# Hand-guided rope balancer on a floor pillar, with a vacuum gripper

**Who needs it, and why**
Our crews pack flat panels in customers' halls, and two people lift each panel. One person should steer it by hand while compressed air carries the weight. Loading bays often have no electricity. We build and repair our own equipment, so crews must be able to take it apart, drive it to the next site and mend it with hand tools.

**Work**
- Smooth panels up to 120 kg, 1,600 to 2,000 mm long, at least 150 mm wide
- Reach 600 to 3,000 mm from the pillar, all round
- Rope travel 1,800 mm; with the gripper, pick up at floor level and set down at 900 mm
- Lifting speed 500 mm/s
- Powered quarter turn of the panel; 250 degrees by hand
- Tool level within 2 degrees, empty or loaded
- About 300 lifts a day, in dry halls

**Safety**
- Grip holds at least twice the load (EN 13155)
- No release while a panel hangs
- If air fails, the load stays up and the hook resists 30 N sideways. The operator can still lower the panel before the grip fades, at a leak of 1 Nl/min

**Limits**
- Height 3,300 mm; headroom under the overhead structure 2,100 mm
- Mass 400 kg; no dismantled piece longer than 2,800 mm

**Fits to**
- Four M20 floor anchors on a 400 mm square
- G1/2 air supply, dry, 7 to 8 bar

**Volume and making**
- 60 a year
- A general metal workshop; suppliers nearby cast, forge, mould, print, extrude, machine, cut, form, weld and coat, and distributors stock pneumatics

The designer's answer:

**What 120 kg asks at three metres**

1. **Loads.** The panel weighs 1,177 N. I allow 54 kg for the tool, an estimate, so the ropes carry 174 kg × 9.81 = 1,707 N. At 3.0 m that is 5.1 kN m. The arms' own weight brings the pillar to an estimated 6.5 kN m, and the elbow to 2.5 kN m. With the load over a corner of the base, one floor anchor sees up to 6.5 / 0.566 = 11.5 kN.

**Reaching far, and still fitting the van**

2. **Two folding arms.** A single 3 m boom with a trolley is longer than the 2,800 mm limit. Arms of 1,710 and 1,290 mm add up to 3,000 mm and fold the hook in to 420 mm.

3. **Pillar.** A 158.75 mm square S235 tube with a 6.35 mm wall stands at 45 degrees on its base, so its gussets point at the anchors. Its top leans 6.5 kN m × 2.47 m / (210 GPa × 1,430 cm⁴) = 0.3 degrees. The pivot bolts on with four M16, so the longest piece is the 2,512 mm pillar.

4. **Inner arm.** With the elbow square, the outer arm twists the inner one, so I choose a round tube, 133.35 × 6.35 mm, in S355. It bends to 6.5 kN m / 69,200 mm³ = 94 MPa nominal at most, where a 14 mm hose hole weakens it beside the hub.

**Joints that turn without end**

5. **Swing.** A 42CrMo4 spindle carries two opposed tapered roller bearings, 32918 and 32016, about 165 mm between centres: 6.5 / 0.165 = 39 kN on each. Its 90 mm journal sees 91 MPa nominal. The stress reverses as the arm swings, so a ring under the lower cone makes room for a 3 mm fillet.

6. **Elbow.** Two 32910 bearings, 95 mm apart, take 26 kN each. The 50 mm journal bends to 2.5 kN m / 12,270 mm³ = 204 MPa, again in 42CrMo4. A rotary union on the main spindle and three O-rings in the elbow hub pass air through both joints. The operator swings the arms, so neither has a motor.

**1,800 mm of rope from a 1,290 mm arm**

7. **Four falls.** A cylinder in the pillar would send the ropes through two endless joints, where they would wind round each other. So it lies in the outer arm. The unit is about 360 mm plus twice its stroke long. Three falls need 600 mm of stroke, or 1,560 mm, which is too long. Four need 450 mm and fit.

8. **Bore.** Four falls ask 4 × 1,707 = 6.8 kN. The rod side of a 117.5 mm bore has 10,560 mm², so 7.5 bar gives 7.9 kN. The barrel, 120.65 mm outside, sets the arm: 122.7 mm inside, 128 mm outside. A folded 2.66 mm S355 channel with a welded floor leaves no seam inside. Across the socket hole it sees 85 MPa.

9. **Guiding.** Two bars carry the ropes' pull back to the cylinder, and an acetal shoe on them keeps side load off the rod. Sheaves of 108 mm pitch diameter give 27 times the 4 mm rope.

10. **Two ropes.** One rope would let the yoke spin with the hose. Two, 50 mm apart, steady it. The tool swivels below them through 295 degrees between stops.

**When air, or the load, is suddenly gone**

11. **Holding.** A blocking valve in the cylinder's port shuts both ways. Springs apply 2,300 N to each arm brake; with friction 0.4 that is 118 N m at the pillar and 112 N m at the elbow. Air releases them. That friction holds on bare steel only, so the brake discs aren't painted.

12. **Lowering.** The lever can vent the cylinder without supply, at an estimated 45 mm/s. From the top that takes 1,093 / 45 = 24 s.

13. **Lost load.** Rope brakes grip at 0.8 m/s in either direction, so a tool that drops its panel can't shoot up. I estimate a 65 mm jump, to be measured.

**A grip that outlasts the descent**

14. **Four cups.** A 125 mm cup holds 620 N at -60 kPa, so 785 N at the -76 kPa where lifting is enabled. Three give 2,356 N, just the 2,354 N needed, but their centre lies 31 mm from the beam's pivot, so with the panel centred there the worst cup has only 1.9 times its share. A fourth therefore sits 139 mm to the right of the pivot. Four give 3,140 N, and the worst carries 26% of a stiff panel, 306 N: 785 / 306 = 2.6. The fourth cup also does part of the trim weight's work in balancing the beam.

15. **Reserve.** Tank, hoses and cups hold about 2.8 litres. Falling from -76 to -28.5 kPa, where 120 kg lets go, takes 2.8 × 47.5 / 101 = 1.3 Nl: about 78 s at the stated leak. The switch that resets the balance to the empty tool waits for -20 kPa, as at -30 kPa the panel would still hang.

16. **Release.** It needs the lever held down, the button pressed, and a pressure window that shows the ropes are slack.

17. **Quarter turn.** A 120 kg panel 2 m long has 40 kg m². Reaching 0.4 rad/s in half a second takes about 32 N m. An 80 mm cylinder at 3 bar gives at least 1,361 N × 81 mm = 110 N m, which leaves room for the beam's own inertia.

18. **Level.** The beam's pivot lies 32 mm behind the ropes. Weights on the beam and the tank behind the cabinet balance the empty tool. The rope forks are pinned, so it can pitch without bending a thread.

**Hoses**

- 10 mm tube runs from the inlet to the lift valves. At full speed the cylinder swallows about 600 Nl/min.
- Four hoses reach the tool, two coiled round each rope. They close to 310 mm; the yoke stops at 320 mm.
- Below the yoke they hang in slack loops for the swivel, then run inside the stem.

**Making 60 a year**

- Plates and covers: laser- or plasma-cut, folded where needed. No tooling to pay off.
- Arms, pillar, stem: sawn tube or folded sheet, welded; bearing seats are finished after welding.
- Spindles: turned and ground. The elbow spindle is finished alone and screwed in, away from weld heat.
- Sheaves: turned acetal; bearings snap in.
- Bought: bearings, seals, valves, brake cylinders, turning cylinder, cups, ropes, terminals, hoses.

**Assembly and service**

1. Weld, machine and paint the frames, with the elbow's brake disc masked.
2. Bolt the pivot on the pillar, lower the inner arm over it and set the lock nut; fit the union and the pillar's brake.
3. Build and reeve the lift unit on the bench, slide it in at the nose and fit its axle caps, then the valves and covers.
4. Raise the outer arm into the elbow; a shim sets the preload.
5. Fit the elbow's brake and the coiled hoses.
6. Build the tool, hang it, level the ropes and set the pressures.
7. For service, the cabinet cover draws off forward; both pressures are set from behind with it on.

**Check against the brief**

The model that follows doesn't have two changes below yet: the wider supply tube and the stem under the ropes.

- Load, 120 kg: not shown at 7 bar. That gives 7.4 kN against 6.8 kN, only 8% more, before friction and with an estimated tool mass. Both must be measured; if they use up the margin, the tool must get lighter.
- Panel size: met; the cups need 1,380 mm of length, against 1,600, when the panel is centred on the pivot, and 127 mm of width, against 150.
- Reach: met, 420 to 3,000 mm at the hook against 600 to 3,000. The elbow has no stop, so the operator must turn the gripper to pass the pillar. Whether the buyer accepts that risk of a knock is still to be asked; if not, the pillar needs padding, as an elbow stop that still allows 600 mm wouldn't keep a 2 m panel off it.
- Rope travel: met, 1,800 mm. With this gripper the cups rise only 1,093 mm above the floor, which they reach with rope to spare; 900 mm is met.
- Speed, 500 mm/s: missed at 7 bar with a full panel. It needs an estimated 6.7 bar in the cylinder plus 0.4 bar of line loss, and a fast lift may trip the low-supply stop. Expected from 7.5 bar; to be tested. In the pillar and along the inner arm the supply tube must grow to 12 × 10 mm, to get the loss under 7 - 6.7 = 0.3 bar; the tight bend behind the elbow's hub keeps its 10 mm tube. The fitting between the two tubes needs a firm seat inside the arm. That seat and the share of the bend and the joints have to be worked out, and the 6.7 bar measured on the changed tool, where each added kilogram takes 4 × 9.81 N / 10,560 mm² = 0.04 bar; the fourth cup and its clamp, less what they save on the trim weight, come to 0.8 kg.
- Turning: met, 90 degrees powered and 295 by hand, against 90 and 250.
- Level: missed with a panel gripped well off the pivot, otherwise to be tested. If the empty tool hangs true, a panel centred on the pivot tilts it at most atan(32 / 1,044) = 1.8 degrees, about the cross screw under the yoke; one gripped off that centre can tilt it further. The stem must move forward until the pivot hangs under the ropes, which leaves 1,044 × tan 2° = 36 mm for such a grip; whether the cups hold twice the load that far off their line is still open. The tank then moves back to balance the empty tool, as the air has little force left for added weights; how far has to be worked out.
- Duty: to be tested; ropes and seals are wear parts. Fatigue at the inner arm's hose hole and hub weld has to be calculated first.
- Grip: met on force, 3,140 / 1,177 = 2.7 in sum, and 2.6 at the worst cup with a stiff panel centred on the pivot. A panel that bends loads the end cups more; their share has to be worked out, and may move them outward.
- No release in the air: to be tested. The price is a wait of an estimated 2 to 3 s after set-down.
- Air failure: 118 / 3.0 = 39 N of side force on the bare brake discs, against 30 N, if the pillar is shimmed plumb within (118 - 90) / 6,500 = 0.25 degrees; this, holding the load, and lowering it in 24 s against about 78 s of grip, to be tested.
- Height: met, 2,950 mm against 3,300. Headroom: met, 2,349 mm under the valve housing against 2,100.
- Mass: estimated 290 to 330 kg; to be weighed.
- Longest piece: met, 2,512 mm against 2,800.
- Moving and mending: screws part it at the pivot, the elbow and the yoke. How a crew lowers the arms and the pillar, and changes pressed-in bearings with hand tools, isn't settled yet and needs a procedure.
- Anchors and air inlet: met, with 24 mm holes on the 400 mm square and a G1/2 thread. Each hall's floor must be shown to hold 11.5 kN at an anchor. It needs no electricity.
- Known weak spot: the barrel's rim is 1 mm wide where the tie rods clamp it, so they need a controlled torque, to be calculated before release.

design.py (build123d, millimetres) builds the pieces and their assembly, and ends with product, the parts list, where each made piece names the folder of its shop programs. Its other words: bodies: what moves as one, the first standing still; joins: how the copies of a body hold; joints: a tree, each at 0 in the pose drawn; after: joints that move first; holds_by: the pair that keeps a setting, or hand, or load; stops: copies that meet at the end of a range; loops: pins that close a linkage; couples: gears, screws, belts and cables; springs: their two ends; cables: drawn only; order: each copy with the way it comes from, and how far; show: about six seconds of the product at work; stands: false if it is held, hung or bolted down; mounted: what a wall, door or bench holds; slack: loose by nature, but captive; carries: the load of its use; yearly: how many are made in a year; spec: the ratings, loads, sizes and flows of such a product; drives: what moves each axis; tools: tool points with their payload. Part 1 of 5:

FILE: design.py
"""Pillar-mounted twin-rope air balancer, 120 kg at 3000 mm, with a four-cup vacuum gripper."""
import math
from collections import namedtuple

from build123d import *


# ---------------------------------------------------------------- sizes
INNER_ARM, OUTER_ARM, LIFT, PAYLOAD_KG = 1710, 1290, 1800, 120
PAID_OUT = 360  # rope paid out from the highest position
FALLS = 4  # of each rope

# Stock sheet and plate
T1, T2, T3, T5, T6, T8, T10, T13, T16, T19, T25 = 1.52, 1.9, 3.04, 4.76, 6.35, 7.94, 9.53, 12.7, 15.88, 19.05, 25.4
COARSE = {4: 0.7, 5: 0.8, 6: 1, 8: 1.25, 10: 1.5, 12: 1.75, 16: 2}
G18, G14, G38, G12 = 9.728, 13.157, 16.662, 20.955  # ISO 228 pipe threads
CUP_PRESS, RING_PRESS = 0.04, 0.02  # interference in the seats of tapered cups and of ball bearings
PIPE_PITCH = {G18: 0.907, G14: 1.337, G38: 1.337, G12: 1.814}
SUPPLY_D, SUPPLY_BORE = 10, 8  # supply tube, and the narrowest passage on its way

# Column
BASE_W, ANCHOR_PITCH, ANCHOR_D = 480, 400, 24  # for M20 floor anchors
COLUMN_W, COLUMN_R, COLUMN_TURN = 158.75, 14, 45
COLUMN_WALL = 6.35
FLANGE_W, FLANGE_PITCH, PILOT_D = 248, 200, 50
PIVOT_Z = 2528
FLANGE_Z = PIVOT_Z - T16 - T25
INLET_Z, INLET_PITCH = 1200, 64  # air service unit behind the column

# Swing axis
MAIN_DISC_D, MAIN_DISC_Z, NECK_D = 305, 2581, 100
HUB_D, HUB_BORE, HUB_Z, HUB_H = 146.05, 107.95, 2606, 214
MAIN_BEARING, TOP_BEARING = (90, 125, 23, 18), (80, 125, 29, 22)  # 32918 and 32016: bore, outside, width, cup width
MAIN_BEARING_Z, MAIN_CAGE_ROOM = (2624, 2814), (114, 4)  # outer faces of the pair, and the recess for each cage
MAIN_SHOULDER_Z, MAIN_FILLET = 2618, 3  # a ring under the lower cone makes room for the fillet
MAIN_RING_D, NECK_PRESS, DISC_SCREWS_R = 110, 0.08, 64
PIVOT_COLLAR_D, WELD_BEVEL = 216, 14.5
SPINDLE_FOOT, FOOT_FILLET = 146.05, 12
FOOT_SEAT = SPINDLE_FOOT + 0.4
SPINDLE_TOP, SPINDLE_BORE, UNION_TAIL = 2836, 22.5, 27
UNION_D, UNION_BORE, UNION_FOOT, UNION_H = 101.6, 40, 16, 76
UNION_PORT, UNION_SEALS, STRAP_SCREW = 50, (34, 66), 30  # above the spindle's top
PORT_RECESS_D, PORT_RECESS_W, PORT_RECESS_RAMP = 42, 13, 3  # lets the upper O-ring pass the port in the union's body
STRAP_T = T3
FEED_X, GROMMET_HOLE = -92, 14  # where the supply hose drops into the inner arm

# Inner arm
TUBE_D, TUBE_Z, TUBE_OVERHANG = 133.35, 2708, 68
TUBE_WALL = 6.35
GUIDE_D, GUIDE_WALL, GUIDE_L, GUIDE_X, GUIDE_PITCH = 15.875, 2.2, 152, -312, 403
LUG_L, LUG_H, LUG_LEAN, LUG_SCREW = 44.45, 26, 12, (-32, 14)
DRAIN_X, SWING_HOSE_X, ELBOW_HOSE_X = -202, -160, -1540

# Parking brakes of 110 N m: disc springs in a short cylinder under each bracket press a lined pad on the disc, and air lifts it
BRAKE_H, BRAKE_D, BRAKE_BORE, BRAKE_L, BRAKE_PITCH, BRAKE_ROD, BRAKE_PORT, BRAKE_FORCE = 83, 90, 80, 60, 44, 62, 43, 2300
PAD_D, PAD_T, PAD_WEB, PAD_GAP, LINING_T, PAD_GUIDE_T, PAD_GUIDE_PITCH = 44, 13, 5, 3, 5, 18, 48
BRACKET_W, SWING_BRAKE_X, ELBOW_BRAKE = 90, 128, (42, 114)
DISC_RIM, DISC_GROOVE = 22, (6.35, 0.8)  # a groove under each disc sets its rim off

# Elbow
ELBOW_HUB_D, ELBOW_HUB_Z, ELBOW_HUB_H, ELBOW_DISC_D = 82.55, 2630, 148, 292
ELBOW_BEARING = (50, 72, 15, 12)  # 32910
ELBOW_BEARING_Z = (2639, 2749)
ELBOW_SEALS_Z, SUPPLY_Z, SIGNAL_Z, CHANNEL_X = (2672, 2696, 2720), 2708, 2684, 11  # two air channels
RELIEF_D, RELIEF_DEPTH = 3, 12  # a hole into each bearing's room
SHANK_D, SHANK_Z, HOLLOW_D, HOLLOW_Z = 62, (2470, 2622), 47, 2600  # the spindle is pushed up through a socket in the outer arm
ELBOW_SOCKET_D, SOCKET_FOOT, SPINDLE_FLANGE, SPINDLE_SCREWS_R = 76.2, 88.9, (88, 11), 37.75
ELBOW_FILLET, SEAL_LAND, CAGE_ROOM = 4, 58, (63, 3)
END_SCREWS_R, SHIM_T, CAP_RING_Z = 14, 1, -3.5

# Outer arm: y from the elbow axis, z from the middle of the section
ARM_W = 128
ARM_TOP, ARM_REAR, ARM_TIP, NOSE_ANGLE = 2614, 78, -1297, 14
ARM_WALL = 2.66
HALF = ARM_W / 2
INSIDE = HALF - ARM_WALL
ARM_Z = ARM_TOP - HALF
NOSE_SCREWS = [(-1271, 51), (-1297, -49), (-1277, -49)]
HOUSING_SCREWS = [(67, -50), (-357, -50), (-779, -50)]
HOUSING_FRONT, HOUSING_KNEE, HOUSING_HEEL, HOUSING_TOP = (-832, -104), (-128, -201), 34, -42
HOUSING_W = ARM_W + 2 * T1 + 0.1
HOUSING_SLOPE = math.degrees(math.atan2(HOUSING_FRONT[1] - HOUSING_KNEE[1], HOUSING_KNEE[0] - HOUSING_FRONT[0]))
BOOSTER_Y, STOP_VALVE_Y, ACCESS_Y = -413, -272, -1158
VALVE_PAD_Z, SENSE_X, SENSE_Y, SPEED_VALVE_Y = -HALF - T8, 36, -150, -500
HOSE_IN_Y, HOSE_OUT_Y = -790, -1254
DUCT_W, DUCT_H, DUCT_WALL, DUCT_R, DUCT_Y, DUCT_SCREWS_Y = 34.925, 15.875, 2.5, 3, (-1275, -750), (-762, -818)
ROPE_X, ROPE_D, ANCHOR_PLATE_Y = 25, 4, (-1315, -1271)
ROPE_BRAKE_L, ROPE_BRAKE_THREAD, FAIRLEAD_L, FAIRLEAD_THREAD = 56, 21, 12, (14, 9)  # inside the coils
ROPE_GUIDE_Z = -HALF - T8 - T2

# Lift unit: air on the rod side draws the carriage back along two guide bars. It is built and reeved on the bench, and slides in at the nose
BORE, BARREL_D, ROD_D, STROKE, PISTON_L, BUFFER_T = 117.5, 120.65, 19.05, LIFT / FALLS, 26, 3
MOUTH_D, MOUTH_ANGLE, MOUTH_EDGE_R, MOUTH_BLEND_R = BORE + 0.9, 20, 0.2, 1  # the barrel's lead-ins, to ISO 3601-2
MOUTH_L = (MOUTH_D - BORE) / 2 / math.tan(math.radians(MOUTH_ANGLE))
TIE_PLATE_W, TIE_PITCH, TIE_ROD_L, TIE_SCREWS = 118, 98, 570, 66
FRONT_CAP_Y, FRONT_FLANGE, FRONT_SPIGOT, REAR_FLANGE, REAR_SPIGOT = -577, 22, 14, 4, 6
BARREL_Y, BARREL_L = FRONT_CAP_Y + FRONT_FLANGE, FRONT_SPIGOT + STROKE + PISTON_L + 2 * BUFFER_T + REAR_SPIGOT
TIE_PLATES_Y = (FRONT_CAP_Y - T10, BARREL_Y + BARREL_L + REAR_FLANGE)
PORT_Y = FRONT_CAP_Y + FRONT_FLANGE / 2
BUSH_D, BUSH_L, VENT_D, ROD_SEAL_Z, CAP_SEAL_Z, REAR_SEAL_Z, PISTON_SEAL_Z, BAND_Z, BAND_W = 25, 18, 6, 26, 29, 3.5, 6, 17, 9.7
PISTON_CUP, ROD_CUP = (107.95, BORE, 4.8), (ROD_D, 25.4, 3.2)  # U-cups of 4 1/4 x 4 5/8 and 3/4 x 1 inch: inside, outside, height
SHEAVE_PITCH_D, SHEAVE_D, SHEAVE_W, SHEAVE_THROAT, SHEAVE_FLARE, SHEAVE_LIP, SPACER_T = 108, 118, 12, 2.2, 45, 1.3, 3
SHEAVE_BEARING = (17, 35, 10)  # 6003
ROD_GROOVE = (23.2, 3.4)  # for an O-ring 18.2 x 2.5
AXLE_Y = -OUTER_ARM + SHEAVE_PITCH_D / 2
TO_RUN = (LIFT - PAID_OUT) / FALLS
CARRIAGE_Y = AXLE_Y + SHEAVE_D + 6 + TO_RUN
BLOCK_W, BLOCK_T, BLOCK_FRONT, BLOCK_REAR, SHOE_W, SHOE_SCREWS = 47.625, 38.1, 20, 55, 44, 32
HEAD_W, HEAD_H, BAR_D, BAR_PITCH = 34.925, 82.55, 15.875, 60
SHOE_BORE = 16.5  # leaves room for the scatter of the bars' pitch, and for the acetal to grow when warm
BAR_L = TIE_PLATES_Y[0] - AXLE_Y - BLOCK_T / 2
PISTON_Y, ROD_RECESS, SCREW_SEAT = BARREL_Y + FRONT_SPIGOT + BUFFER_T + TO_RUN, 9, 16
ROD_L = PISTON_Y + ROD_RECESS - CARRIAGE_Y - BLOCK_REAR
SHEAVE_STEP = SHEAVE_BEARING[2] + SPACER_T
TIP_X, MOVING_X = HEAD_W / 2 + SPACER_T, BLOCK_W / 2 + SPACER_T  # inner face of the first bearing on each axle; the falls are 3 degrees askew at most
SHEAVES = [(side, x + k * SHEAVE_STEP, y) for x, y in ((TIP_X, AXLE_Y), (MOVING_X, CARRIAGE_Y)) for k in (0, 1) for side in (1, -1)]
EYE_BORE, EYE_BALL, EYE_W, EYE_L, EYE_SPACER_T = 12, 18, 10, 48, T2  # GE 12 of ISO 12240-1, in the eye at each rope's dead end
EYE_SEAT_X = TIP_X + SHEAVE_STEP + SHEAVE_BEARING[2]
EYE_X, GROOVE_X = EYE_SEAT_X + EYE_SPACER_T + EYE_W / 2, SHEAVE_W / 2 - SHEAVE_LIP
# The eye points along its rope, at the rim of the outer moving sheave
EYE_DIP = math.degrees(math.asin(SHEAVE_PITCH_D / 2 / (CARRIAGE_Y - AXLE_Y)))
EYE_YAW = math.degrees(math.atan2(EYE_X - MOVING_X - SHEAVE_STEP - GROOVE_X, CARRIAGE_Y - AXLE_Y))
CARRIAGE_HALF, TIP_AXLE_HALF, AXLE_CAP_D, AXLE_CAP_X = MOVING_X + SHEAVE_STEP + SHEAVE_BEARING[2], INSIDE - 1.5, 22, HALF + 3

# Yoke and swivel: y from the ropes
COIL_D, COIL_TURNS = 37.5, 31  # two hoses are wound into each other round each rope
SIGNAL_TUBE, POWER_TUBE = 4, 6
YOKE_Z, CUP_D, CUP_WALL, CUP_H = 1791, 41.275, 1.6, 55
TAILS = [(side * ROPE_X + x, 12) for side in (-1, 1) for x in (-6, 6)]  # where the four hoses pass the yoke
HOSE_BUSH = (6.1, 8, 5)  # a plastic sleeve in each hole keeps its hose off the steel: bore, seat, length
COIL_Z = (YOKE_Z + T5, ARM_Z + ROPE_GUIDE_Z)
LINES = (SIGNAL_TUBE, POWER_TUBE, SIGNAL_TUBE, SIGNAL_TUBE)  # from the left: cylinder, air, pilot, stop
# Each rope ends in a fork that is pinned across the tool to a collar stud, so the tool can pitch without bending a thread
STUD_D, STUD_COLLAR, STUD_TONGUE, STUD_PIN_Z, STUD_THREAD = 15.875, 8, 7.5, 18, 16
ROPE_FORK_W, ROPE_FORK_GAP, ROPE_FORK_L, ROPE_PIN_D, ROPE_PIN_THREAD = 16, 8, 60, 8, 6
TOOL_PITCH = 5  # degrees each way, with the forks clear of the coils; 120 kg at 50 mm off centre ask 4.4
CROSS_Z, PIN_D, PIN_TOP, FORK_W, FORK_DEPTH = 1777, 20, 1787, T8 + 0.3, 21
PAD_Z, PAD_W, PAD_H, PAD_Y = 1693, 44.45, 22.225, (-65, 89)
SWIVEL_Z = PAD_Z + PAD_H
SWIVEL_SCREWS = [(x, y) for x in (-14, 14) for y in (-55, 48)]
THRUST_BEARING = (20, 35, 10)  # 51104
COLLAR_D, COLLAR_Z, COLLAR_T, PEG_R, STOP_SCREWS = 63.5, 1727, 12, 24, (-39, -51)
PEG_ANGLE = 130  # the stop screw stands so far left of the front
STOP_ANGLE = round(math.degrees(math.asin((T13 / 2 + 6.5) / PEG_R)), 1)
SWIVEL_RANGE = [STOP_ANGLE - PEG_ANGLE, 360 - PEG_ANGLE - STOP_ANGLE]

# Stem and cabinet
STEM_Y, STEM_W, STEM_R, FOOT_Z, FOOT_W, FOOT_H, FOOT_BOLT_Z = 32, 41.275, 5, 940, 50.8, 53, 958
STEM_WALL = 3
STEM_FRONT = STEM_Y - STEM_W / 2
STEM_HOSES_Z = (1665, 1450, 1300, 1030)  # in at the back, out to the cabinet, in again, out at the back
CABINET_W, CABINET_Z, CABINET_TOP, CABINET_FRONT, CABINET_BACK, CABINET_SKIRT, PANEL_Z = 260, 1206, 1560, -150, 4, 30, 1232
PANEL_SCREWS_Z, COVER_SCREWS_Z, COVER_SCREW_Y = (1520, 1265), (1515, 1275), -18
FLOOR_W, FLOOR_FRONT, FLOOR_SCREWS, FLOOR_FIX = 170, -135, (150, -122), (130, 1244)
FILTER_AT, FILTER_SCREWS, BOX_HOSE = (10, -40), (52, 44), (48, -97)
HANGER_W, HANGER_H, HANGER_Z, HANGER_ARM_W, HANGER_SLOPE, WEB_W, WEB_LAND = 100, 72, 1563, 38.1, 30, 31.75, 1
HINGE_Y, KNUCKLE_D, KNUCKLE_L, HINGE_BARREL_D, HINGE_BARREL_L = -90, 25.4, 28, 22.225, 60
HINGE_Z, KNUCKLE_X = CABINET_TOP + KNUCKLE_D / 2, HINGE_BARREL_L / 2 + KNUCKLE_L / 2
HANGER_RUN = (STEM_FRONT - T13 - HINGE_Y) / math.cos(math.radians(HANGER_SLOPE))
# A vacuum tank of 2.5 litres behind the cabinet; its weight offsets the handlebar's
TANK_W, TANK_WALL, TANK_R, TANK_H, TANK_X, TANK_Y, TANK_Z, TANK_END_T = 101.6, 4.76, 9, 300, 25, 205, 1390, T13
TANK_FRONT, BOSS_D, BOSS_L = TANK_Y - TANK_W / 2, 22.225, 10

# Bought valves: size, the two fixing screws, and push-in ports
UP, DOWN, RIGHT, LEFT, BACK, FRONT = (0, 0, 1), (0, 0, -1), (1, 0, 0), (-1, 0, 0), (0, 1, 0), (0, -1, 0)
Valve, Port = namedtuple("Valve", "size screw ports"), namedtuple("Port", "x y z way tube", defaults=[8])
PORT_L, LINE_H = 8, 16
STOP_VALVE = Valve((76, 50, 33), (31, -17), {
    "in": Port(11, -25, LINE_H, FRONT, SUPPLY_D), "through": Port(11, 25, LINE_H, BACK, SUPPLY_D), "pilot": Port(28, -25, 24, FRONT, 4),
    "brakes": Port(-11, -25, LINE_H, FRONT, 6), "blocking": Port(-28, 25, 27, BACK, 4)})
BOOSTER = Valve((76, 70, 43), (31, -27), {
    "in": Port(11, -35, LINE_H, FRONT, SUPPLY_D), "out": Port(0, 35, LINE_H, BACK, SUPPLY_D), "take-off": Port(-24, 35, LINE_H, BACK, 6),
    "pilot": Port(24, 35, LINE_H, BACK, 4), "pilot gauge": Port(28, -35, 21, FRONT, 4)})
SENSE_VALVE = Valve((30, 40, 43), (9, 14), {name: Port(0, 20, z, BACK, 4) for name, z in (("coil", 9), ("signal", 21), ("stop valve", 33))})
SPEED_VALVE = Valve((34, 40, 33), (12, 13), {"in": Port(0, -20, LINE_H, FRONT, SUPPLY_D), "out": Port(0, 20, LINE_H, BACK, SUPPLY_D)})
BLOCKING_PORTS = {"in": Port(0, -14, LINE_H - VALVE_PAD_Z - BARREL_D / 2, FRONT, SUPPLY_D), "pilot": Port(-14, -7, 40, LEFT, 4), "cylinder": Port(-14, 7, 40, LEFT, 4)}
REGULATOR = Valve((50, 50, 40), (19, 19), {"in": Port(-10, -25, 20, FRONT, 4), "out": Port(10, -25, 20, FRONT, 4)})
SUPPLY_VALVE, SET_DOWN_VALVE, LEAK_VALVE = (
    Valve((28, 40, 50), (9, 14), {name: Port(0, -20, 8 + 11 * k, FRONT, 4) for k, name in enumerate(names)})
    for names in (("supply gauge", "run in", "run out"), ("cylinder gauge", "stop air", "load down"), ("pilot in", "pilot out", "guard in", "guard out")))
EJECTOR = Valve((44, 28, 35), (16, 8), {"ejector air": Port(0, 14, 24, BACK, 6), "reserve": Port(0, 0, 35, UP, 6), "tank": Port(0, 0, 0, DOWN, 6)})
VACUUM_VALVE = Valve((30, 28, 35), (10, 8), {
    "suck": Port(-7, 14, 24, BACK, 6), "blow-off": Port(7, 14, 24, BACK, 6), "reserve": EJECTOR.ports["reserve"], "cups": Port(15, 0, 24, RIGHT, 6)})
VACUUM_SWITCH = Valve((36, 28, 35), (13, 8), {
    "switch in": Port(-8, 14, 24, BACK, 4), "switch out": Port(8, 14, 24, BACK, 4), "sense": Port(-18, 0, 24, LEFT, 4), "link": Port(0, 0, 35, UP, 4)})
LOSS_SWITCH = VACUUM_SWITCH._replace(ports={"loss in": Port(-8, 14, 24, BACK, 4), "loss out": Port(8, 14, 24, BACK, 4), "link": VACUUM_SWITCH.ports["link"]})
WHISTLE = Valve((84, 30, 50), (24, 8), {"alarm air": Port(-34, -15, 12, FRONT, 4), "alarm": Port(-34, -15, 36, FRONT, 4)})
LOGIC_AT, REGULATORS_AT, WHISTLE_AT = (0, 1375), [(-65, 1480), (65, 1480)], (65, 1533)
SUPPLY_VALVE_AT, SET_DOWN_AT, LEAK_VALVE_AT = (-106, 1475), (-35, 1533), (106, 1475)
EJECTOR_AT, VACUUM_VALVE_AT, SWITCH_AT, LOSS_SWITCH_AT = ((x, 1294) for x in (-98, -44, 58, 98))
UPPER_VALVES = [(WHISTLE, WHISTLE_AT), (SUPPLY_VALVE, SUPPLY_VALVE_AT), (SET_DOWN_VALVE, SET_DOWN_AT), (LEAK_VALVE, LEAK_VALVE_AT)]
LOWER_VALVES = [(EJECTOR, EJECTOR_AT), (VACUUM_VALVE, VACUUM_VALVE_AT), (VACUUM_SWITCH, SWITCH_AT), (LOSS_SWITCH, LOSS_SWITCH_AT)]
# Each core of the right (1) and the left (-1) box's sheath, and the operator that it ends on
OPERATORS = {1: ("Lift lever", "Grip button", "Release button"), -1: ("Stop button", "Vacuum indicator", "Turn selector")}  # from the top
BOX_LINES = {1: {"up": "Lift lever", "right air": "Lift lever", "grip": "Grip button", "lowering": "Lift lever", "release": "Release button", "down": "Lift lever"},
             -1: {"left air": "Stop button", "run": "Stop button", "turn signal": "Turn selector", "indicator": "Vacuum indicator", "return signal": "Turn selector"}}
LOGIC_PORTS = {
    **{name: Port(x, 28, 20, BACK, 4) for name, x in (("empty in", -75), ("empty out", -55), ("cylinder", -10), ("pilot", 2), ("stop", 14), ("loaded in", 55), ("loaded out", 75))},
    "return": Port(-7, -28, 24, FRONT, 6), "turn": Port(7, -28, 24, FRONT, 6), "air": Port(26, -28, 36, FRONT, 6),
    # Opposite every port that a valve above or below turns toward the block
    **{name: Port(at[0] + x, -28 * way[1], z, (0, -way[1], 0), tube)
       for valve, at in UPPER_VALVES + LOWER_VALVES for name, (x, _, z, way, tube) in valve.ports.items() if way[1]},
    **{name: Port(side * (BOX_HOSE[0] + 12 * (k - 2.5)), 0, 50, UP, 3) for side, names in BOX_LINES.items() for k, name in enumerate(names)}}
LOGIC_BLOCK = Valve((230, 56, 50), (108, 18), LOGIC_PORTS)
KNOB = (36, 47)  # of a regulator, through the panel

# Handlebar: x across, y up its slope, z out of its plane
HANDLE_Y, HANDLE_Z, HANDLE_LEAN, LOOP_W, LOOP_D, LOOP_WALL, LOOP_R = -443, 1116, 30, 500, 25.4, 1.2, 38
SPINE_W, SPINE_WALL, SPINE_R, SPINE_L, GRIP_PLATE, GRIP_PITCH = 60.325, 1.6, 3, 490, (88, 62), (72, 42)
REACH_W, REACH_WALL, REACH_R, REACH_Z, TAIL_L = 31.75, 2.5, 4, 1100, 228
REACH_Y = HANDLE_Y + (LOOP_D / 2 + T6) / math.cos(math.radians(HANDLE_LEAN)) + (REACH_Z - HANDLE_Z) * math.tan(math.radians(HANDLE_LEAN))
BOX_X, BOX_Y, BOX_W, BOX_L, BOX_D, BUTTON_PITCH, BUTTON_HOLE = 136, -62, 63.5, 160, 81, 48, 22.5  # IEC 60947-5-1 22 mm operators
BUTTON_VALVE_L, BOX_POST_D = 38, 9.525
BAR_W, BAR_Y, GLAND_OFFSET, GLAND_L = 19.05, (-257, 257), -20, 86
BOX_Z = -LOOP_D / 2 - BAR_W / 2

# Beam and its turning cylinder: x and y from the stem
BEAM_W, BEAM_R, BEAM_Z, BEAM_HALF, TURN = 38.1, 5, 792, 650, 90
BEAM_WALL = 3.4
BEAM_TOP, BEAM_BOTTOM = BEAM_Z + BEAM_W / 2, BEAM_Z - BEAM_W / 2
CLAMPS_X, CLAMP_W, CLAMP_PITCH = (-595, 595), 76, 56
CUP_SHIFT, CUP_DROP, CUP_PORT = -31, 34, (51, -18.4)  # the cups hang under the beam, so that their line passes through its pivot
INNER_CLAMP_X, INNER_CLAMP, INNER_PITCH = 170, (CLAMP_W, 82), (CLAMP_PITCH, 62)  # its screws straddle the rear weight's neck, and pass the right cup's hose
CUPS_X = [x + CUP_SHIFT for x in (CLAMPS_X[0], 0, CLAMPS_X[1], INNER_CLAMP_X)]
HUB_BLOCK, HUB_PITCH, BEAM_HUB_D, BEAM_HUB_TOP = (101.6, 88.9), (80, 62), 56, 888
HUB_FLANGE_D, HUB_FLANGE_T = 62, 5
TURN_BEARING, TURN_BEARING_Z = (25, 47, 12), (839, 876)  # 6005
DISTRIBUTOR_X, CUP_HOSE_Z, CLIPS_X = -120, 10, (-460, -280, 110, 410)  # a hose runs along the beam's back to each outer cup
DISTRIBUTOR = Valve((50, 30, 16), (17, 0), {
    "feed": Port(-8, -15, 8, FRONT, 6), "sense": Port(8, -15, 8, FRONT, 4), "middle": Port(0, 15, 8, BACK, 6),
    "left": Port(-25, -CUP_HOSE_Z, 8, LEFT, 6), "right": Port(25, -CUP_HOSE_Z, 8, RIGHT, 6)})
FENDER_SCREWS = [(x, BEAM_TOP + T25 / 2) for x in (-28, -12)]
LEVER, LEVER_SEAT, LEVER_FLATS, TURN_Z, TURN_REACH, TURN_YAW = 100, 36, 28, 914, 125, 10
TRUNNION_X, TRUNNION_Y = (-LEVER - TURN_REACH * part(math.radians(TURN_YAW)) for part in (math.cos, math.sin))
TURN_W, TURN_BODY, TURN_PORTS_X, FORK_L, TRUNNION_TM = 96, (-378, 16), (-50, -356), 80, 110  # ISO 15552, 80 bore, 200 stroke
TRUNNION_W, TRUNNION_SCREWS, GUARD_X, GUARD_SCREWS = 50.8, 30, (-376, -348, -36, 0), [(-320, 20), (-70, 20)]
TRUNNION_BUSH = (20, 23, 20, 1.5)  # ISO 3547: bore, seat, length under the flange, flange
TRUNNION_H = TRUNNION_TM / 2 + TRUNNION_BUSH[3]
TRUNNION_Z = (TURN_Z - TRUNNION_H - T25, TURN_Z + TRUNNION_H + 0.4)
SHELF_X, SHELF_Z = -255, 817
WEIGHT_X, WEIGHT_W, TRIM_W, TRIM_L, TRIM_SCREWS = (716 - 177.8, 716), 50.8, 44.45, 77, (13, 38)
BAR_EDGE_R = 4  # of the round-edge bar for the weights and the trunnion blocks
REAR_WEIGHT_X, REAR_WEIGHT_Y, REAR_WEIGHT_NECK = (-160, 240), (150, 230), (150, 190)

# ---------------------------------------------------------------- features
Bore = namedtuple("Bore", "d depth at along kind pitch drilled sink")
Groove = namedtuple("Groove", "d z width inside")
Round = namedtuple("Round", "r")
FEATURES = []  # turned sections, grooves and drilled holes, in the order in which they are made
LOW = (Align.CENTER, Align.CENTER, Align.MIN)


def place(at, z=UP, x=None):
    """A location at a point, with its z (and x) in the given direction."""
    return Location(Plane(at, x_dir=x or (BACK if z[0] and not z[1] else RIGHT if not z[0] else UP), z_dir=z))


def grid(dx, dy, z=0, x0=0, y0=0):
    return [(x0 + sx * dx / 2, y0 + sy * dy / 2, z) for sx, sy in ((1, 1), (-1, 1), (-1, -1), (1, -1))]


def circle_of(count, r, start=0):
    return [tuple(at.position)[:2] for at in PolarLocations(r, count, start).local_locations]


def pitch_of(d):
    return COARSE.get(d) or PIPE_PITCH[d]


def tap_drill(d, pitch):
    return round(d - pitch, 1) if d - pitch <= 13 else round(2 * (d - pitch)) / 2


def outline(corners):
    """Points of a closed outline from (u, v) or (u, v, chamfer)."""
    points = []
    for k, corner in enumerate(corners):
        here = Vector(*corner[:2])
        sides = [Vector(*corners[(k + step) % len(corners)][:2]) - here for step in (-1, 1)]
        points += [here + side.normalized() * corner[2] for side in sides] if len(corner) > 2 else [here]
    return points


def section(*corners):
    """Half section of a round piece about z, from (diameter, z), (diameter, z, chamfer) or (diameter, z, Round(r))."""
    rounded = [c for c in corners if isinstance(c[-1], Round)]
    face = Face(Wire.make_polygon(outline([(c[0] / 2, *c[1:2 if c in rounded else 3]) for c in corners])))
    for d, z, corner in rounded:
        face = face.fillet_2d(corner.r, [face.vertices().sort_by_distance((d / 2, z, 0))[0]])
    FEATURES.append(Plane.XZ * face)
    return FEATURES[-1]


def ring(bore, outside, height, edge=0.3):
    return section((bore, 0, edge), (outside, 0, edge), (outside, height, edge), (bore, height, edge))


def groove(d, z, width, inside=False):
    """A groove to diameter d, centred on z."""
    FEATURES.append(Groove(d, z, width, inside))
    with BuildSketch(Plane.XY.offset(z - width / 2)) as cut:
        if not inside:
            Circle(d / 2 + 8)
        Circle(d / 2, mode=Mode.ADD if inside else Mode.SUBTRACT)
    extrude(cut.sketch, amount=width, mode=Mode.SUBTRACT)


def sink_hole(d, depth, pointed):
    Cylinder(d / 2, depth, align=LOW, mode=Mode.SUBTRACT)
    if pointed:
        with Locations((0, 0, depth)):
            Cone(d / 2, 0, 0.3 * d, align=LOW, mode=Mode.SUBTRACT)


def drill(d, depth, spots, along=DOWN, kind="through", sink=0):
    """Holes of the kind through, blind, flat (bottom), reamed, or sawn (with a hole saw); sink: a 90 degree countersink."""
    for at in spots:
        FEATURES.append(Bore(d, depth, at, along, kind, 0, depth, sink))
    with Locations(*[place(at, along) for at in spots]):
        sink_hole(d, depth, kind == "blind")
        if sink:
            Cone(sink / 2, 0, sink / 2, align=LOW, mode=Mode.SUBTRACT)


def tap(d, depth, spots, along=DOWN, kind="through", pitch=None, drilled=None):
    """Tapped holes; a blind one, or one that opens into a passage, is drilled deeper than its thread."""
    pitch = pitch or pitch_of(d)
    drilled = drilled or (depth + 2.5 * pitch if kind == "blind" else depth)
    for at in spots:
        FEATURES.append(Bore(d, depth, at, along, kind, pitch, drilled, 0))
    with Locations(*[place(at, along) for at in spots]):
        sink_hole(d, depth, False)
        if drilled > depth:
            sink_hole(tap_drill(d, pitch), drilled, kind == "blind")


def bend(flat, a, b, t, angle=90):
    """Folds the sheet whose underside is the plane flat at its edge a to b, with an inner radius of t; gives the underside of the flange, x from a to b and y away from the bend."""
    start, end = flat.from_local_coords(a), flat.from_local_coords(b)
    edge = Plane(start, x_dir=end - start, z_dir=flat.z_dir)
    axis = Axis(start + flat.z_dir * (2 * t if angle > 0 else -t), edge.x_dir * math.copysign(1, angle))
    revolve(Face(Wire.make_polygon([start, end, end + flat.z_dir * t, start + flat.z_dir * t])), axis, abs(angle))
    turned = lambda v: v.rotate(Axis((0, 0, 0), axis.direction), abs(angle))
    return Plane(axis.position + turned(start - axis.position), x_dir=edge.x_dir, z_dir=turned(flat.z_dir))


def span(u0, u1, v0, v1, mode=Mode.ADD):
    """A rectangle between its limits."""
    with Locations(((u0 + u1) / 2, (v0 + v1) / 2)):
        Rectangle(abs(u1 - u0), abs(v1 - v0), mode=mode)


def cut_holes(d, spots):
    with Locations(*[spot[:2] for spot in spots]):
        Circle(d / 2, mode=Mode.SUBTRACT)


def hollow(w, h, wall, r):
    """Section of a rectangular tube."""
    RectangleRounded(w, h, r)
    RectangleRounded(w - 2 * wall, h - 2 * wall, r - wall, mode=Mode.SUBTRACT)


def pipe(d, wall):
    Circle(d / 2)
    Circle(d / 2 - wall, mode=Mode.SUBTRACT)


def hexagon(flats, z0, z1, mode=Mode.ADD):
    with BuildSketch(Plane.XY.offset(z0)) as head:
        RegularPolygon(flats / 2, 6, major_radius=False)
    extrude(head.sketch, amount=z1 - z0, mode=mode)


# ---------------------------------------------------------------- column
def make_base_plate():
    with BuildPart() as p:
        with BuildSketch():
            RectangleRounded(BASE_W, BASE_W, 20)
        extrude(amount=T19)
        drill(ANCHOR_D, T19, grid(ANCHOR_PITCH, ANCHOR_PITCH, T19))
    return p.part


def make_column():
    with BuildPart() as p:
        with BuildSketch(Plane.XY.offset(T19)):
            hollow(COLUMN_W, COLUMN_W, COLUMN_WALL, COLUMN_R)
        extrude(amount=FLANGE_Z - T19)
        drill(16, COLUMN_WALL, [(COLUMN_W / 2, 0, INLET_Z)], LEFT)  # supply hose
        tap(6, COLUMN_WALL, [(COLUMN_W / 2, side * INLET_PITCH / 2, INLET_Z + 15) for side in (1, -1)], LEFT)
    return p.part


def make_gusset():
    reach, height, shoulder, knee, toe, arch = 163, 501, 46, 154, 69, 175
    with BuildPart() as p:
        with BuildSketch():
            Polygon((toe, 0), (reach, 0), (reach, knee), (shoulder, height), (0, height), (0, arch), align=None)
        extrude(amount=T10)
    return p.part


def make_rib():
    reach, height, land = 43, 92, 4
    with BuildPart() as p:
        with BuildSketch():
            Polygon((0, 0), (0, -height), (land, -height), (reach, -land), (reach, 0), align=None)
        extrude(amount=T10)
    return p.part


def make_top_flange():
    with BuildPart() as p:
        with BuildSketch():
            RectangleRounded(FLANGE_W, FLANGE_W, 12)
        extrude(amount=T25)
        drill(PILOT_D, T25, [(0, 0, T25)])  # takes the spindle's pilot
        drill(17.5, T25, grid(FLANGE_PITCH, FLANGE_PITCH, T25))
    return p.part


def make_pivot_flange():
    with BuildPart() as p:
        with BuildSketch():
            RectangleRounded(FLANGE_W, FLANGE_W, 12)
            Circle(FOOT_SEAT / 2, mode=Mode.SUBTRACT)
        extrude(amount=T16)
        drill(17.5, T16, grid(FLANGE_PITCH, FLANGE_PITCH, T16))
    return p.part


def make_pivot_collar():
    """Lies on the flange, round the spindle's foot. Its bore is bevelled for a full-penetration weld."""
    with BuildPart() as p:
        revolve(section((FOOT_SEAT, 0), (PIVOT_COLLAR_D, 0), (PIVOT_COLLAR_D, T16, 2), (FOOT_SEAT, T16, WELD_BEVEL)), Axis.Z)
    return p.part


# ---------------------------------------------------------------- swing axis
def filleted(d, shoulder, r):
    """Corners of a shaft from a shoulder, through its fillet, to a little under the start of a journal."""
    return (d + 0.3, shoulder, Round(r)), (d + 0.3, shoulder + r + 0.5)


def make_main_spindle():
    """Only its wide foot is welded, to the collar from above and to the flange from below, where the weld is ground flush."""
    d, small = MAIN_BEARING[0], TOP_BEARING[0]
    shoulder, low, high, top = (z - PIVOT_Z for z in (MAIN_SHOULDER_Z, *MAIN_BEARING_Z, SPINDLE_TOP))
    pilot, seat_end, seat_start = -T16 - 6, low + MAIN_BEARING[2], high - TOP_BEARING[2] - 6
    with BuildPart() as p:
        # The lower cone sits on m6; a long taper leads to the upper one, which slides on g6 for the preload; M80 x 2 above it
        revolve(section((SPINDLE_BORE, pilot, 1), (PILOT_D - 0.2, pilot, 1), (PILOT_D - 0.2, -T16), (SPINDLE_FOOT, -T16, WELD_BEVEL), (SPINDLE_FOOT, T16),
                        (NECK_D, T16, Round(FOOT_FILLET)), (NECK_D, shoulder, 0.5), *filleted(d, shoulder, MAIN_FILLET), (d + 0.025, low - 0.5),
                        (d + 0.025, seat_end), (d - 0.4, seat_end + 0.5), (small + 0.4, seat_start - 0.5), (small - 0.02, seat_start), (small - 0.02, top, 1.5),
                        (SPINDLE_BORE, top)), Axis.Z)
        groove(small - 3, high + 1, 4)
        tap(24, UNION_TAIL + 4, [(0, 0, top)], pitch=1.5)
    return p.part


DISC_SCREWS = circle_of(6, DISC_SCREWS_R)


def make_main_ring():
    """Pressed on the spindle's neck, it carries the brake disc. The lip seal runs on it, and the lower cone stands on it, clear of the spindle's fillet."""
    bore, seat = MAIN_BEARING[0] + 0.4, NECK_D - NECK_PRESS
    foot, top = (z - MAIN_SHOULDER_Z for z in (MAIN_DISC_Z + T8, MAIN_BEARING_Z[0]))
    with BuildPart() as p:
        revolve(section((seat, foot, 1), (HUB_D, foot, 0.5), (HUB_D, foot + T13, 0.5), (MAIN_RING_D, foot + T13), (MAIN_RING_D, top, 3), (bore, top, 1.8),
                        (bore, 0, MAIN_FILLET), (seat, 0)), Axis.Z)
        drill(6.6, T13, [(*at, foot + T13) for at in DISC_SCREWS], sink=13.5)
    return p.part


def make_disc(d, bore, t, screws=()):
    """A brake disc, underside up."""
    with BuildPart() as p:
        with BuildSketch():
            pipe(d, (d - bore) / 2)
        extrude(amount=t)
        with BuildSketch(Plane.XY.offset(t)):
            pipe(d - 2 * DISC_RIM, DISC_GROOVE[0])
        extrude(amount=-DISC_GROOVE[1], mode=Mode.SUBTRACT)
        if screws:
            tap(6, t, [(*at, t) for at in screws])
    return p.part


def make_main_disc():
    return make_disc(MAIN_DISC_D, NECK_D + 0.4, T8, DISC_SCREWS)


def make_main_hub():
    seat, (shoulder, room) = MAIN_BEARING[1] - CUP_PRESS, MAIN_CAGE_ROOM
    low, high = MAIN_BEARING_Z[0] + MAIN_BEARING[2] - HUB_Z, MAIN_BEARING_Z[1] - TOP_BEARING[2] - HUB_Z
    with BuildPart() as p:
        # N7 seats for the two cups
        revolve(section((seat, 0, 1), (HUB_D, 0, 1), (HUB_D, HUB_H, 1), (seat, HUB_H, 1), (seat, high), (shoulder, high), (shoulder, high - room),
                        (HUB_BORE, high - room), (HUB_BORE, low + room), (shoulder, low + room), (shoulder, low), (seat, low)), Axis.Z)
    return p.part


def make_bearing_shield():  # covers the upper bearing
    with BuildPart() as p:
        with BuildSketch():
            Circle(TOP_BEARING[1] / 2 - 0.6)
            Circle(TOP_BEARING[0] / 2 + 0.2, mode=Mode.SUBTRACT)
        extrude(amount=T3)
    return p.part


def make_union_stem():
    bore, journal, top, tail, flange = 11.8, UNION_BORE - 0.08, UNION_FOOT + UNION_H + 0.3, -UNION_TAIL, 104
    with BuildPart() as p:
        revolve(section((bore, tail), (24, tail, 1), (24, 0), (flange, 0, 1), (flange, UNION_FOOT - 2, 1), (52, UNION_FOOT - 2), (52, UNION_FOOT),
                        (journal, UNION_FOOT), (journal, top, 1), (bore, top)), Axis.Z)
        groove(21.5, -1.5, 3)  # relief of the M24 x 1.5 thread
        for z in UNION_SEALS:
            groove(35, z, 4.15)
        groove(31, UNION_PORT, 12)  # air channel
        tap(G14, 14, [(0, 0, top)])
        tap(G14, 12, [(0, 0, tail)], UP)
        drill(SUPPLY_BORE, 12, [(-15.5, 0, UNION_PORT)], RIGHT)
    return p.part


def make_union_body():
    r, port_z = UNION_D / 2, UNION_PORT - UNION_FOOT
    low, high = port_z - PORT_RECESS_W / 2, port_z + PORT_RECESS_W / 2
    with BuildPart() as p:
        revolve(section((UNION_BORE, 0, 1), (UNION_D, 0, 1), (UNION_D, UNION_H - 14), (62, UNION_H), (UNION_BORE, UNION_H, 0.5)), Axis.Z)
        revolve(section((UNION_BORE, low - PORT_RECESS_RAMP), (PORT_RECESS_D, low), (PORT_RECESS_D, high), (UNION_BORE, high + PORT_RECESS_RAMP)), Axis.Z,
                mode=Mode.SUBTRACT)
        groove(UNION_D - 3, 6, 2)
        tap(G14, 14, [(-r, 0, port_z)], RIGHT, drilled=r - UNION_BORE / 2 + 2)
        tap(5, 10, [(-r, 0, STRAP_SCREW - UNION_FOOT)], RIGHT, "blind")
    return p.part


def make_union_washer():
    with BuildPart() as p:
        with BuildSketch():
            pipe(48, (48 - 13.5) / 2)
        extrude(amount=T2)
    return p.part


LUG_Y, LUG_Z = T6 / 2 - TUBE_D / 2 * math.sin(math.radians(LUG_LEAN)), TUBE_D / 2 * math.cos(math.radians(LUG_LEAN))
LUG_X = -math.sqrt((HUB_D / 2) ** 2 - LUG_Y ** 2)
STRAP_AT = (LUG_X + LUG_SCREW[0], LUG_Y - T6, TUBE_Z + LUG_Z + LUG_SCREW[1])


def make_union_strap():
    """Carries the union's body round with the arm. Its origin is the lower screw."""
    half, neck = 13, 8
    fold, rise = -UNION_D / 2 - STRAP_AT[0] - 2 * STRAP_T, SPINDLE_TOP + STRAP_SCREW - STRAP_AT[2]
    with BuildPart() as p:
        with BuildSketch() as plate:
            Polygon((-half, -11), (half, -11), (half, rise - neck), (fold, rise - neck), (fold, rise + neck), (half - 6, rise + neck), (-half, rise - 18), align=None)
            fillet(plate.vertices().filter_by(lambda v: v.X < fold - 1), 3)
            cut_holes(5.5, [(0, 0)])
        extrude(amount=STRAP_T)
        tab = bend(Plane.XY, (fold, rise + neck), (fold, rise - neck), STRAP_T, -90)
        with BuildSketch(tab):
            span(0, 2 * neck, 0, -STRAP_AT[1] - STRAP_T + 7)
            cut_holes(5.5, [(neck, -STRAP_AT[1] - STRAP_T)])
        extrude(amount=STRAP_T)
    return p.part


# ---------------------------------------------------------------- inner arm
def make_inner_arm():
    r, wall = TUBE_D / 2, TUBE_WALL + 2
    with BuildPart() as p:
        with BuildSketch(Plane.YZ.offset(-INNER_ARM - TUBE_OVERHANG)):
            pipe(TUBE_D, TUBE_WALL)
        extrude(amount=INNER_ARM + TUBE_OVERHANG - 39)
        drill(HUB_D, TUBE_D + 2, [(0, 0, r + 1)], kind="sawn")  # the cope for the main hub
        drill(ELBOW_HUB_D, TUBE_D + 2, [(-INNER_ARM, 0, r + 1)], kind="sawn")
        tap(16, wall, [(DRAIN_X, 0, -r)], UP)
        drill(GROMMET_HOLE, wall, [(FEED_X, 0, r)])  # three grommets
        drill(GROMMET_HOLE, wall, [(x, r, 0) for x in (SWING_HOSE_X, ELBOW_HOSE_X)], FRONT)
        drill(5.5, wall, [(-INNER_ARM - TUBE_OVERHANG + 9, r, 0)], FRONT)  # the dome's screw
    return p.part


def make_hose_guide():
    with BuildPart() as p:
        with BuildSketch(Plane.YZ):
            pipe(GUIDE_D, GUIDE_WALL)
        extrude(amount=GUIDE_L / 2, both=True)
    return p.part


def make_hub_lug():
    """Stands beside the crown of the inner arm, on a mitred edge."""
    with BuildPart() as p:
        with BuildSketch():
            span(-LUG_L, 0, -1, LUG_H)
        extrude(amount=T6)
        split(bisect_by=Plane((0, 0, T6 / 2), z_dir=Vector(0, 1, math.tan(math.radians(LUG_LEAN)))))
        tap(5, T6, [(*LUG_SCREW, T6)])
    return p.part


def make_swing_bracket():
    with BuildPart() as p:
        with BuildSketch() as plate:
            span(0, 175, -BRACKET_W / 2, BRACKET_W / 2)
            fillet(plate.vertices().group_by(Axis.X)[-1], 5)
            Circle(HUB_D / 2, mode=Mode.SUBTRACT)
        extrude(amount=T10)
        drill(6.6, T10, grid(BRAKE_PITCH, BRAKE_PITCH, T10, SWING_BRAKE_X))
    return p.part


def make_elbow_bracket():
    """Its origin is the brake's axis."""
    with BuildPart() as p:
        with BuildSketch() as plate:
            span(-BRACKET_W / 2, BRACKET_W / 2, -BRAKE_D / 2, ELBOW_BRAKE[1] - TUBE_D / 2)
            fillet(plate.vertices().group_by(Axis.Y)[0], 5)
        extrude(amount=T10)
        drill(6.6, T10, grid(BRAKE_PITCH, BRAKE_PITCH, T10))
    return p.part


def make_brake_pad():
    """Carries the lining. It floats on the rod's nose, so that only its guide takes the braking force."""
    with BuildPart() as p:
        revolve(section((14, 0), (PAD_D - 0.05, 0, 0.5), (PAD_D - 0.05, PAD_T, 1), (9.5, PAD_T), (9.5, PAD_T - PAD_WEB), (14, PAD_T - PAD_WEB)), Axis.Z)
    return p.part


def make_pad_guide():  # sits on the pilot of the brake's cylinder
    with BuildPart() as p:
        revolve(ring(PAD_D + 0.05, BRAKE_D, PAD_GUIDE_T, 0.5), Axis.Z)
        drill(5.5, PAD_GUIDE_T, grid(PAD_GUIDE_PITCH, PAD_GUIDE_PITCH), UP, sink=11.3)
    return p.part


def make_dome():
    """Closes the inner arm; z points out of the tube."""
    r, spigot, rim, crown = TUBE_D / 2, TUBE_D / 2 - TUBE_WALL - 0.2, 5, 22
    with BuildPart() as p:
        with BuildSketch(Plane.XZ) as half:
            with BuildLine():
                Polyline((0, crown), (0, 2), (spigot - 8, 2), (spigot - 8, -15), (spigot - 1, -15), (spigot, -14), (spigot, 0), (r, 0), (r, rim))
                TangentArc((0, crown), (r, rim), tangent=(1, 0))
            make_face()
        FEATURES.append(half.sketch.face())
        revolve(axis=Axis.Z)
        tap(5, 9, [(0, spigot, -9)], FRONT)
    return p.part

# ---------------------------------------------------------------- elbow
def make_elbow_hub():
    bore, seat, width = ELBOW_BEARING[0] + 0.25, ELBOW_BEARING[1] - CUP_PRESS, ELBOW_BEARING[2]
    low, high = ELBOW_BEARING_Z[0] + width - ELBOW_HUB_Z, ELBOW_BEARING_Z[1] - width - ELBOW_HUB_Z
    shoulder, room = CAGE_ROOM
    with BuildPart() as p:
        # Each shoulder touches only its cup, and is recessed for the cone and its cage
        revolve(section((seat, 0, 0.5), (ELBOW_HUB_D, 0, 1), (ELBOW_HUB_D, ELBOW_HUB_H, 0.5), (seat, ELBOW_HUB_H, 0.5), (seat, high), (shoulder, high),
                        (shoulder, high - room), (bore, high - room, 1), (bore, low + room, 1), (shoulder, low + room), (shoulder, low), (seat, low)), Axis.Z)
        # Three O-rings part two air channels: the hub is the elbow's rotary union
        for z in ELBOW_SEALS_Z:
            groove(55, z - ELBOW_HUB_Z, 4.15, inside=True)
        groove(58, SUPPLY_Z - ELBOW_HUB_Z, 12, inside=True)
        groove(55, SIGNAL_Z - ELBOW_HUB_Z, 6, inside=True)
        tap(G14, 10, [(-ELBOW_HUB_D / 2, 0, SUPPLY_Z - ELBOW_HUB_Z)], RIGHT, drilled=14)
        tap(G18, 8, [(-ELBOW_HUB_D / 2, 0, SIGNAL_Z - ELBOW_HUB_Z)], RIGHT, drilled=17.5)
        # Air that passes the O-rings escapes into the arm, so that the cap and the lip seal bear no pressure
        drill(RELIEF_D, RELIEF_DEPTH, [(-ELBOW_HUB_D / 2, 0, z) for z in (low + room, high - room)], RIGHT, "blind")
    return p.part


def make_hub_cap():
    """An O-ring holds it in the hub."""
    spigot = ELBOW_BEARING[1] - 0.3
    with BuildPart() as p:
        revolve(section((0, 0), (64, 0), (64, -7), (spigot, -7, 0.5), (spigot, 0), (ELBOW_HUB_D, 0), (ELBOW_HUB_D, 3, 1), (0, 3)), Axis.Z)
        groove(68.6, CAP_RING_Z, 2.5)
    return p.part


END_SCREWS, SPINDLE_SCREWS = circle_of(3, END_SCREWS_R, 90), circle_of(4, SPINDLE_SCREWS_R, 45)


def make_elbow_socket():
    """Welded into the outer arm's top and under its floor, and then bored H7 for the spindle."""
    floor, top = ARM_TOP - ARM_W - SHANK_Z[0], SHANK_Z[1] - 2 - SHANK_Z[0]
    with BuildPart() as p:
        revolve(section((SHANK_D, 0, 1), (SOCKET_FOOT, 0, 0.5), (SOCKET_FOOT, floor), (ELBOW_SOCKET_D, floor), (ELBOW_SOCKET_D, top, 1), (SHANK_D, top, 3)), Axis.Z)
        tap(6, 11, [(*at, 0) for at in SPINDLE_SCREWS], UP, "blind")
    return p.part


def make_elbow_spindle():
    """Finished before it is fitted: its g6 shank takes the arm's moment in the socket, and the arm stands on its flange. Its origin is its shoulder."""
    d, shank, (flange, flange_t) = ELBOW_BEARING[0], SHANK_D - 0.02, SPINDLE_FLANGE
    seat, floor, top = (z - SHANK_Z[1] for z in (SHANK_Z[0], HOLLOW_Z, ELBOW_BEARING_Z[1] - SHIM_T))
    foot = seat - flange_t
    with BuildPart() as p:
        # The load stands still on both cones, so both slide on g6
        revolve(section((0, floor), (HOLLOW_D, floor, Round(3)), (HOLLOW_D, foot, 1), (flange, foot, 0.5), (flange, seat, 0.5), (shank, seat), (shank, 0, 0.3),
                        *filleted(d, 0, ELBOW_FILLET), (d - 0.02, ELBOW_FILLET + 1.5), (d - 0.02, top, 1), (0, top)), Axis.Z)
        groove(shank - 0.8, seat + 1, 2)  # relief for the grinder
        drill(6.6, flange_t, [(*at, foot) for at in SPINDLE_SCREWS], UP)
        tap(8, 17, [(*at, top) for at in END_SCREWS], DOWN, "blind")
        # The cross holes lie on the neutral axis, and are countersunk to pass the O-rings
        for side, z, size, cross in ((1, SUPPLY_Z, G14, SUPPLY_BORE), (-1, SIGNAL_Z, G18, 5)):
            tap(size, 11, [(side * CHANNEL_X, 0, floor)], UP, "blind", drilled=z - HOLLOW_Z + cross / 2)
            drill(cross, d / 2 - CHANNEL_X, [(side * d / 2, 0, z - SHANK_Z[1])], (-side, 0, 0), "blind", sink=cross + 3)
    return p.part


def make_elbow_ring():  # bridges the spindle's fillet under the lower cone, and the lip seal runs on it
    bore, height = ELBOW_BEARING[0] + 0.4, ELBOW_BEARING_Z[0] - SHANK_Z[1]
    with BuildPart() as p:
        revolve(section((bore, 0, ELBOW_FILLET), (68, 0, 0.3), (68, 6, 0.5), (SEAL_LAND, 6), (SEAL_LAND, height, 0.8), (bore, height, 0.3)), Axis.Z)
    return p.part


def make_end_plate():  # the outer arm hangs from it; the shim under it sets the bearings' preload
    with BuildPart() as p:
        with BuildSketch():
            Circle(SEAL_LAND / 2)
        extrude(amount=T10)
        drill(8.5, T10, [(*at, T10) for at in END_SCREWS])
    return p.part


def make_elbow_disc():
    return make_disc(ELBOW_DISC_D, 100, T6)  # its bore clears the socket's weld


# ---------------------------------------------------------------- outer arm
def valve_screws(valve, x=0, y=0, z=0):
    return [(x + side * valve.screw[0], y + side * valve.screw[1], z) for side in (1, -1)]


PAD_VALVES = [(BOOSTER, 0, BOOSTER_Y), (STOP_VALVE, 0, STOP_VALVE_Y), (SENSE_VALVE, SENSE_X, SENSE_Y), (SPEED_VALVE, 0, SPEED_VALVE_Y)]


def make_valve_pad():  # welded under the arm for its four valves
    with BuildPart() as p:
        with BuildSketch() as plate:
            span(-53, 53, BOOSTER_Y - 42, SENSE_Y + 26)
            span(-22, 22, SPEED_VALVE_Y - 24, BOOSTER_Y)
            span(-53, 19, STOP_VALVE_Y + 32, SENSE_Y + 26, Mode.SUBTRACT)
            span(-30, 30, BOOSTER_Y + 50, STOP_VALVE_Y - 40, Mode.SUBTRACT)
            fillet(plate.vertices(), 6)
        extrude(amount=T8)
        tap(5, T8, [(x + dx, y - dy, 0) for valve, x, y in PAD_VALVES for dx, dy, _ in valve_screws(valve)], UP)
    return p.part


TIE_SCREW_SPOTS = [(side * TIE_SCREWS / 2, y + T10 / 2, -HALF) for y in TIE_PLATES_Y for side in (1, -1)]
NOSE_LEAN = HALF * math.tan(math.radians(NOSE_ANGLE))


def make_outer_arm():
    """A folded channel, which holds its inside to 0.3 mm and has no seam there. It lies on its back: y points to the nose, and z down from its top."""
    flat, side_h, rear, nose = HALF - 2 * ARM_WALL, ARM_W - 2 * ARM_WALL, -ARM_REAR, -ARM_TIP - NOSE_LEAN
    length = nose - rear
    with BuildPart() as p:
        with BuildSketch():
            span(-flat, flat, rear, nose)
            cut_holes(ELBOW_SOCKET_D + 0.3, [(0, 0)])
        extrude(amount=ARM_WALL)
        with BuildSketch(bend(Plane.XY, (-flat, rear), (-flat, nose), ARM_WALL)):
            Polygon((0, 0), (length, 0), (length + 2 * NOSE_LEAN, side_h), (0, side_h), align=None)
        extrude(amount=ARM_WALL)
        with BuildSketch(bend(Plane.XY, (flat, nose), (flat, rear), ARM_WALL)):
            Polygon((0, 0), (length, 0), (length, side_h), (-2 * NOSE_LEAN, side_h), align=None)
        extrude(amount=ARM_WALL)
        drill(AXLE_CAP_D, ARM_W, [(HALF, -AXLE_Y, HALF)], LEFT, "reamed")
        for side in (1, -1):  # these screws hold only the covers: 3.3 turns, tightened to 2 N m
            tap(5, ARM_WALL, [(side * HALF, -y, HALF - z) for y, z in NOSE_SCREWS + HOUSING_SCREWS], (-side, 0, 0))
    return p.part


def make_arm_floor():
    """Welded between the channel's edges."""
    with BuildPart() as p:
        with BuildSketch():
            span(-INSIDE, INSIDE, ARM_TIP - NOSE_LEAN, ARM_REAR)
            cut_holes(44, [(0, ACCESS_Y)])
            cut_holes(12.5, [(side * ROPE_X, -OUTER_ARM) for side in (1, -1)])
            # Ways for the elbow's socket, the blocking valve, the hoses and the screws of the lift unit and the duct
            cut_holes(ELBOW_SOCKET_D + 0.3, [(0, 0)])
            cut_holes(25, [(0, y) for y in (PORT_Y, HOSE_IN_Y, HOSE_OUT_Y)])
            cut_holes(6.6, TIE_SCREW_SPOTS)
            cut_holes(4.5, [(0, y) for y in DUCT_SCREWS_Y])
        extrude(amount=ARM_WALL)
    return p.part


def make_hose_duct():  # keeps the four lines to the tool away from the carriage
    with BuildPart() as p:
        with BuildSketch(Plane.XZ.offset(-DUCT_Y[1])):
            hollow(DUCT_W, DUCT_H, DUCT_WALL, DUCT_R)
        extrude(amount=DUCT_Y[1] - DUCT_Y[0])
        drill(28, DUCT_WALL, [(0, y, -DUCT_H / 2) for y in (HOSE_IN_Y, HOSE_OUT_Y)], UP, "sawn")
        tap(4, DUCT_WALL, [(0, y, -DUCT_H / 2) for y in DUCT_SCREWS_Y], UP)
    return p.part


HOUSING_AT = Pos(T1 - HOUSING_W / 2, *HOUSING_FRONT) * Rot(-HOUSING_SLOPE, 0, 0)
HOUSING_REAR = ARM_REAR + T10 + T1 + 0.3
HOUSING_LINE = [HOUSING_FRONT, HOUSING_KNEE, (HOUSING_REAR - HOUSING_HEEL, HOUSING_KNEE[1]), (HOUSING_REAR, HOUSING_KNEE[1] + HOUSING_HEEL), (HOUSING_REAR, HOUSING_TOP)]


def make_housing_side():
    with BuildPart() as p:
        with BuildSketch() as plate:
            Polygon(*HOUSING_LINE, (HOUSING_FRONT[0], HOUSING_TOP), align=None)
            fillet(plate.vertices().filter_by(lambda v: v.Y < HOUSING_FRONT[1] - 1), 2 * T1)
            cut_holes(5.5, HOUSING_SCREWS)
        extrude(amount=T1)
    return p.part


def make_housing_belly():
    """One strip between the sides, folded at the knee and twice at the heel."""
    width, folds = HOUSING_W - 2 * T1, (HOUSING_SLOPE, 45, 45)
    eased = [0, *(2 * T1 * math.tan(math.radians(angle / 2)) for angle in folds), 0]
    runs = [math.dist(a, b) - eased[k] - eased[k + 1] for k, (a, b) in enumerate(zip(HOUSING_LINE, HOUSING_LINE[1:]))]
    with BuildPart() as p:
        with BuildSketch():
            span(0, width, 0, runs[0])
            for d, y in ((46, BOOSTER_Y), (29, STOP_VALVE_Y)):  # under the booster's adjuster and the stop valve's silencer
                cut_holes(d, [(width / 2, (y - HOUSING_FRONT[0]) / math.cos(math.radians(HOUSING_SLOPE)))])
        extrude(amount=T1)
        wall = Plane.XY
        for angle, before, after in zip(folds, runs, runs[1:]):
            wall = bend(wall, (0, before), (width, before), T1, angle)
            with BuildSketch(wall):
                span(0, width, 0, after)
            extrude(amount=T1)
    return p.part


def sorted_ccw(points):
    area = sum(a[0] * b[1] - a[1] * b[0] for a, b in zip(points, points[1:] + points[:1]))
    return points if area > 0 else points[::-1]


NOSE_AT = Pos(0, ARM_TIP, 0) * Rot(-90 - NOSE_ANGLE, 0, 0) * Pos(0, 0, -T1 - 1.2)


def make_nose_cover():
    flat, half = HOUSING_W / 2 - 2 * T1, HALF / math.cos(math.radians(NOSE_ANGLE))
    screws = [(NOSE_AT.inverse() * Pos(0, y, z)).position for y, z in NOSE_SCREWS]
    with BuildPart() as p:
        with BuildSketch():
            Rectangle(2 * flat, 2 * half)
        extrude(amount=T1)
        for way in (1, -1):
            with BuildSketch(bend(Plane.XY, (-way * flat, -way * half), (-way * flat, way * half), T1)):
                Polygon(*sorted_ccw([(half + way * y, z) for y, z in ((-half, 0), (half, 0), (half - 10, 42), (half - 30, 42), (half - 48, 21), (6 - half, 21))]),
                        align=None)
                cut_holes(5.5, [(half + way * s.Y, s.Z - 2 * T1) for s in screws])
            extrude(amount=T1)
    return p.part
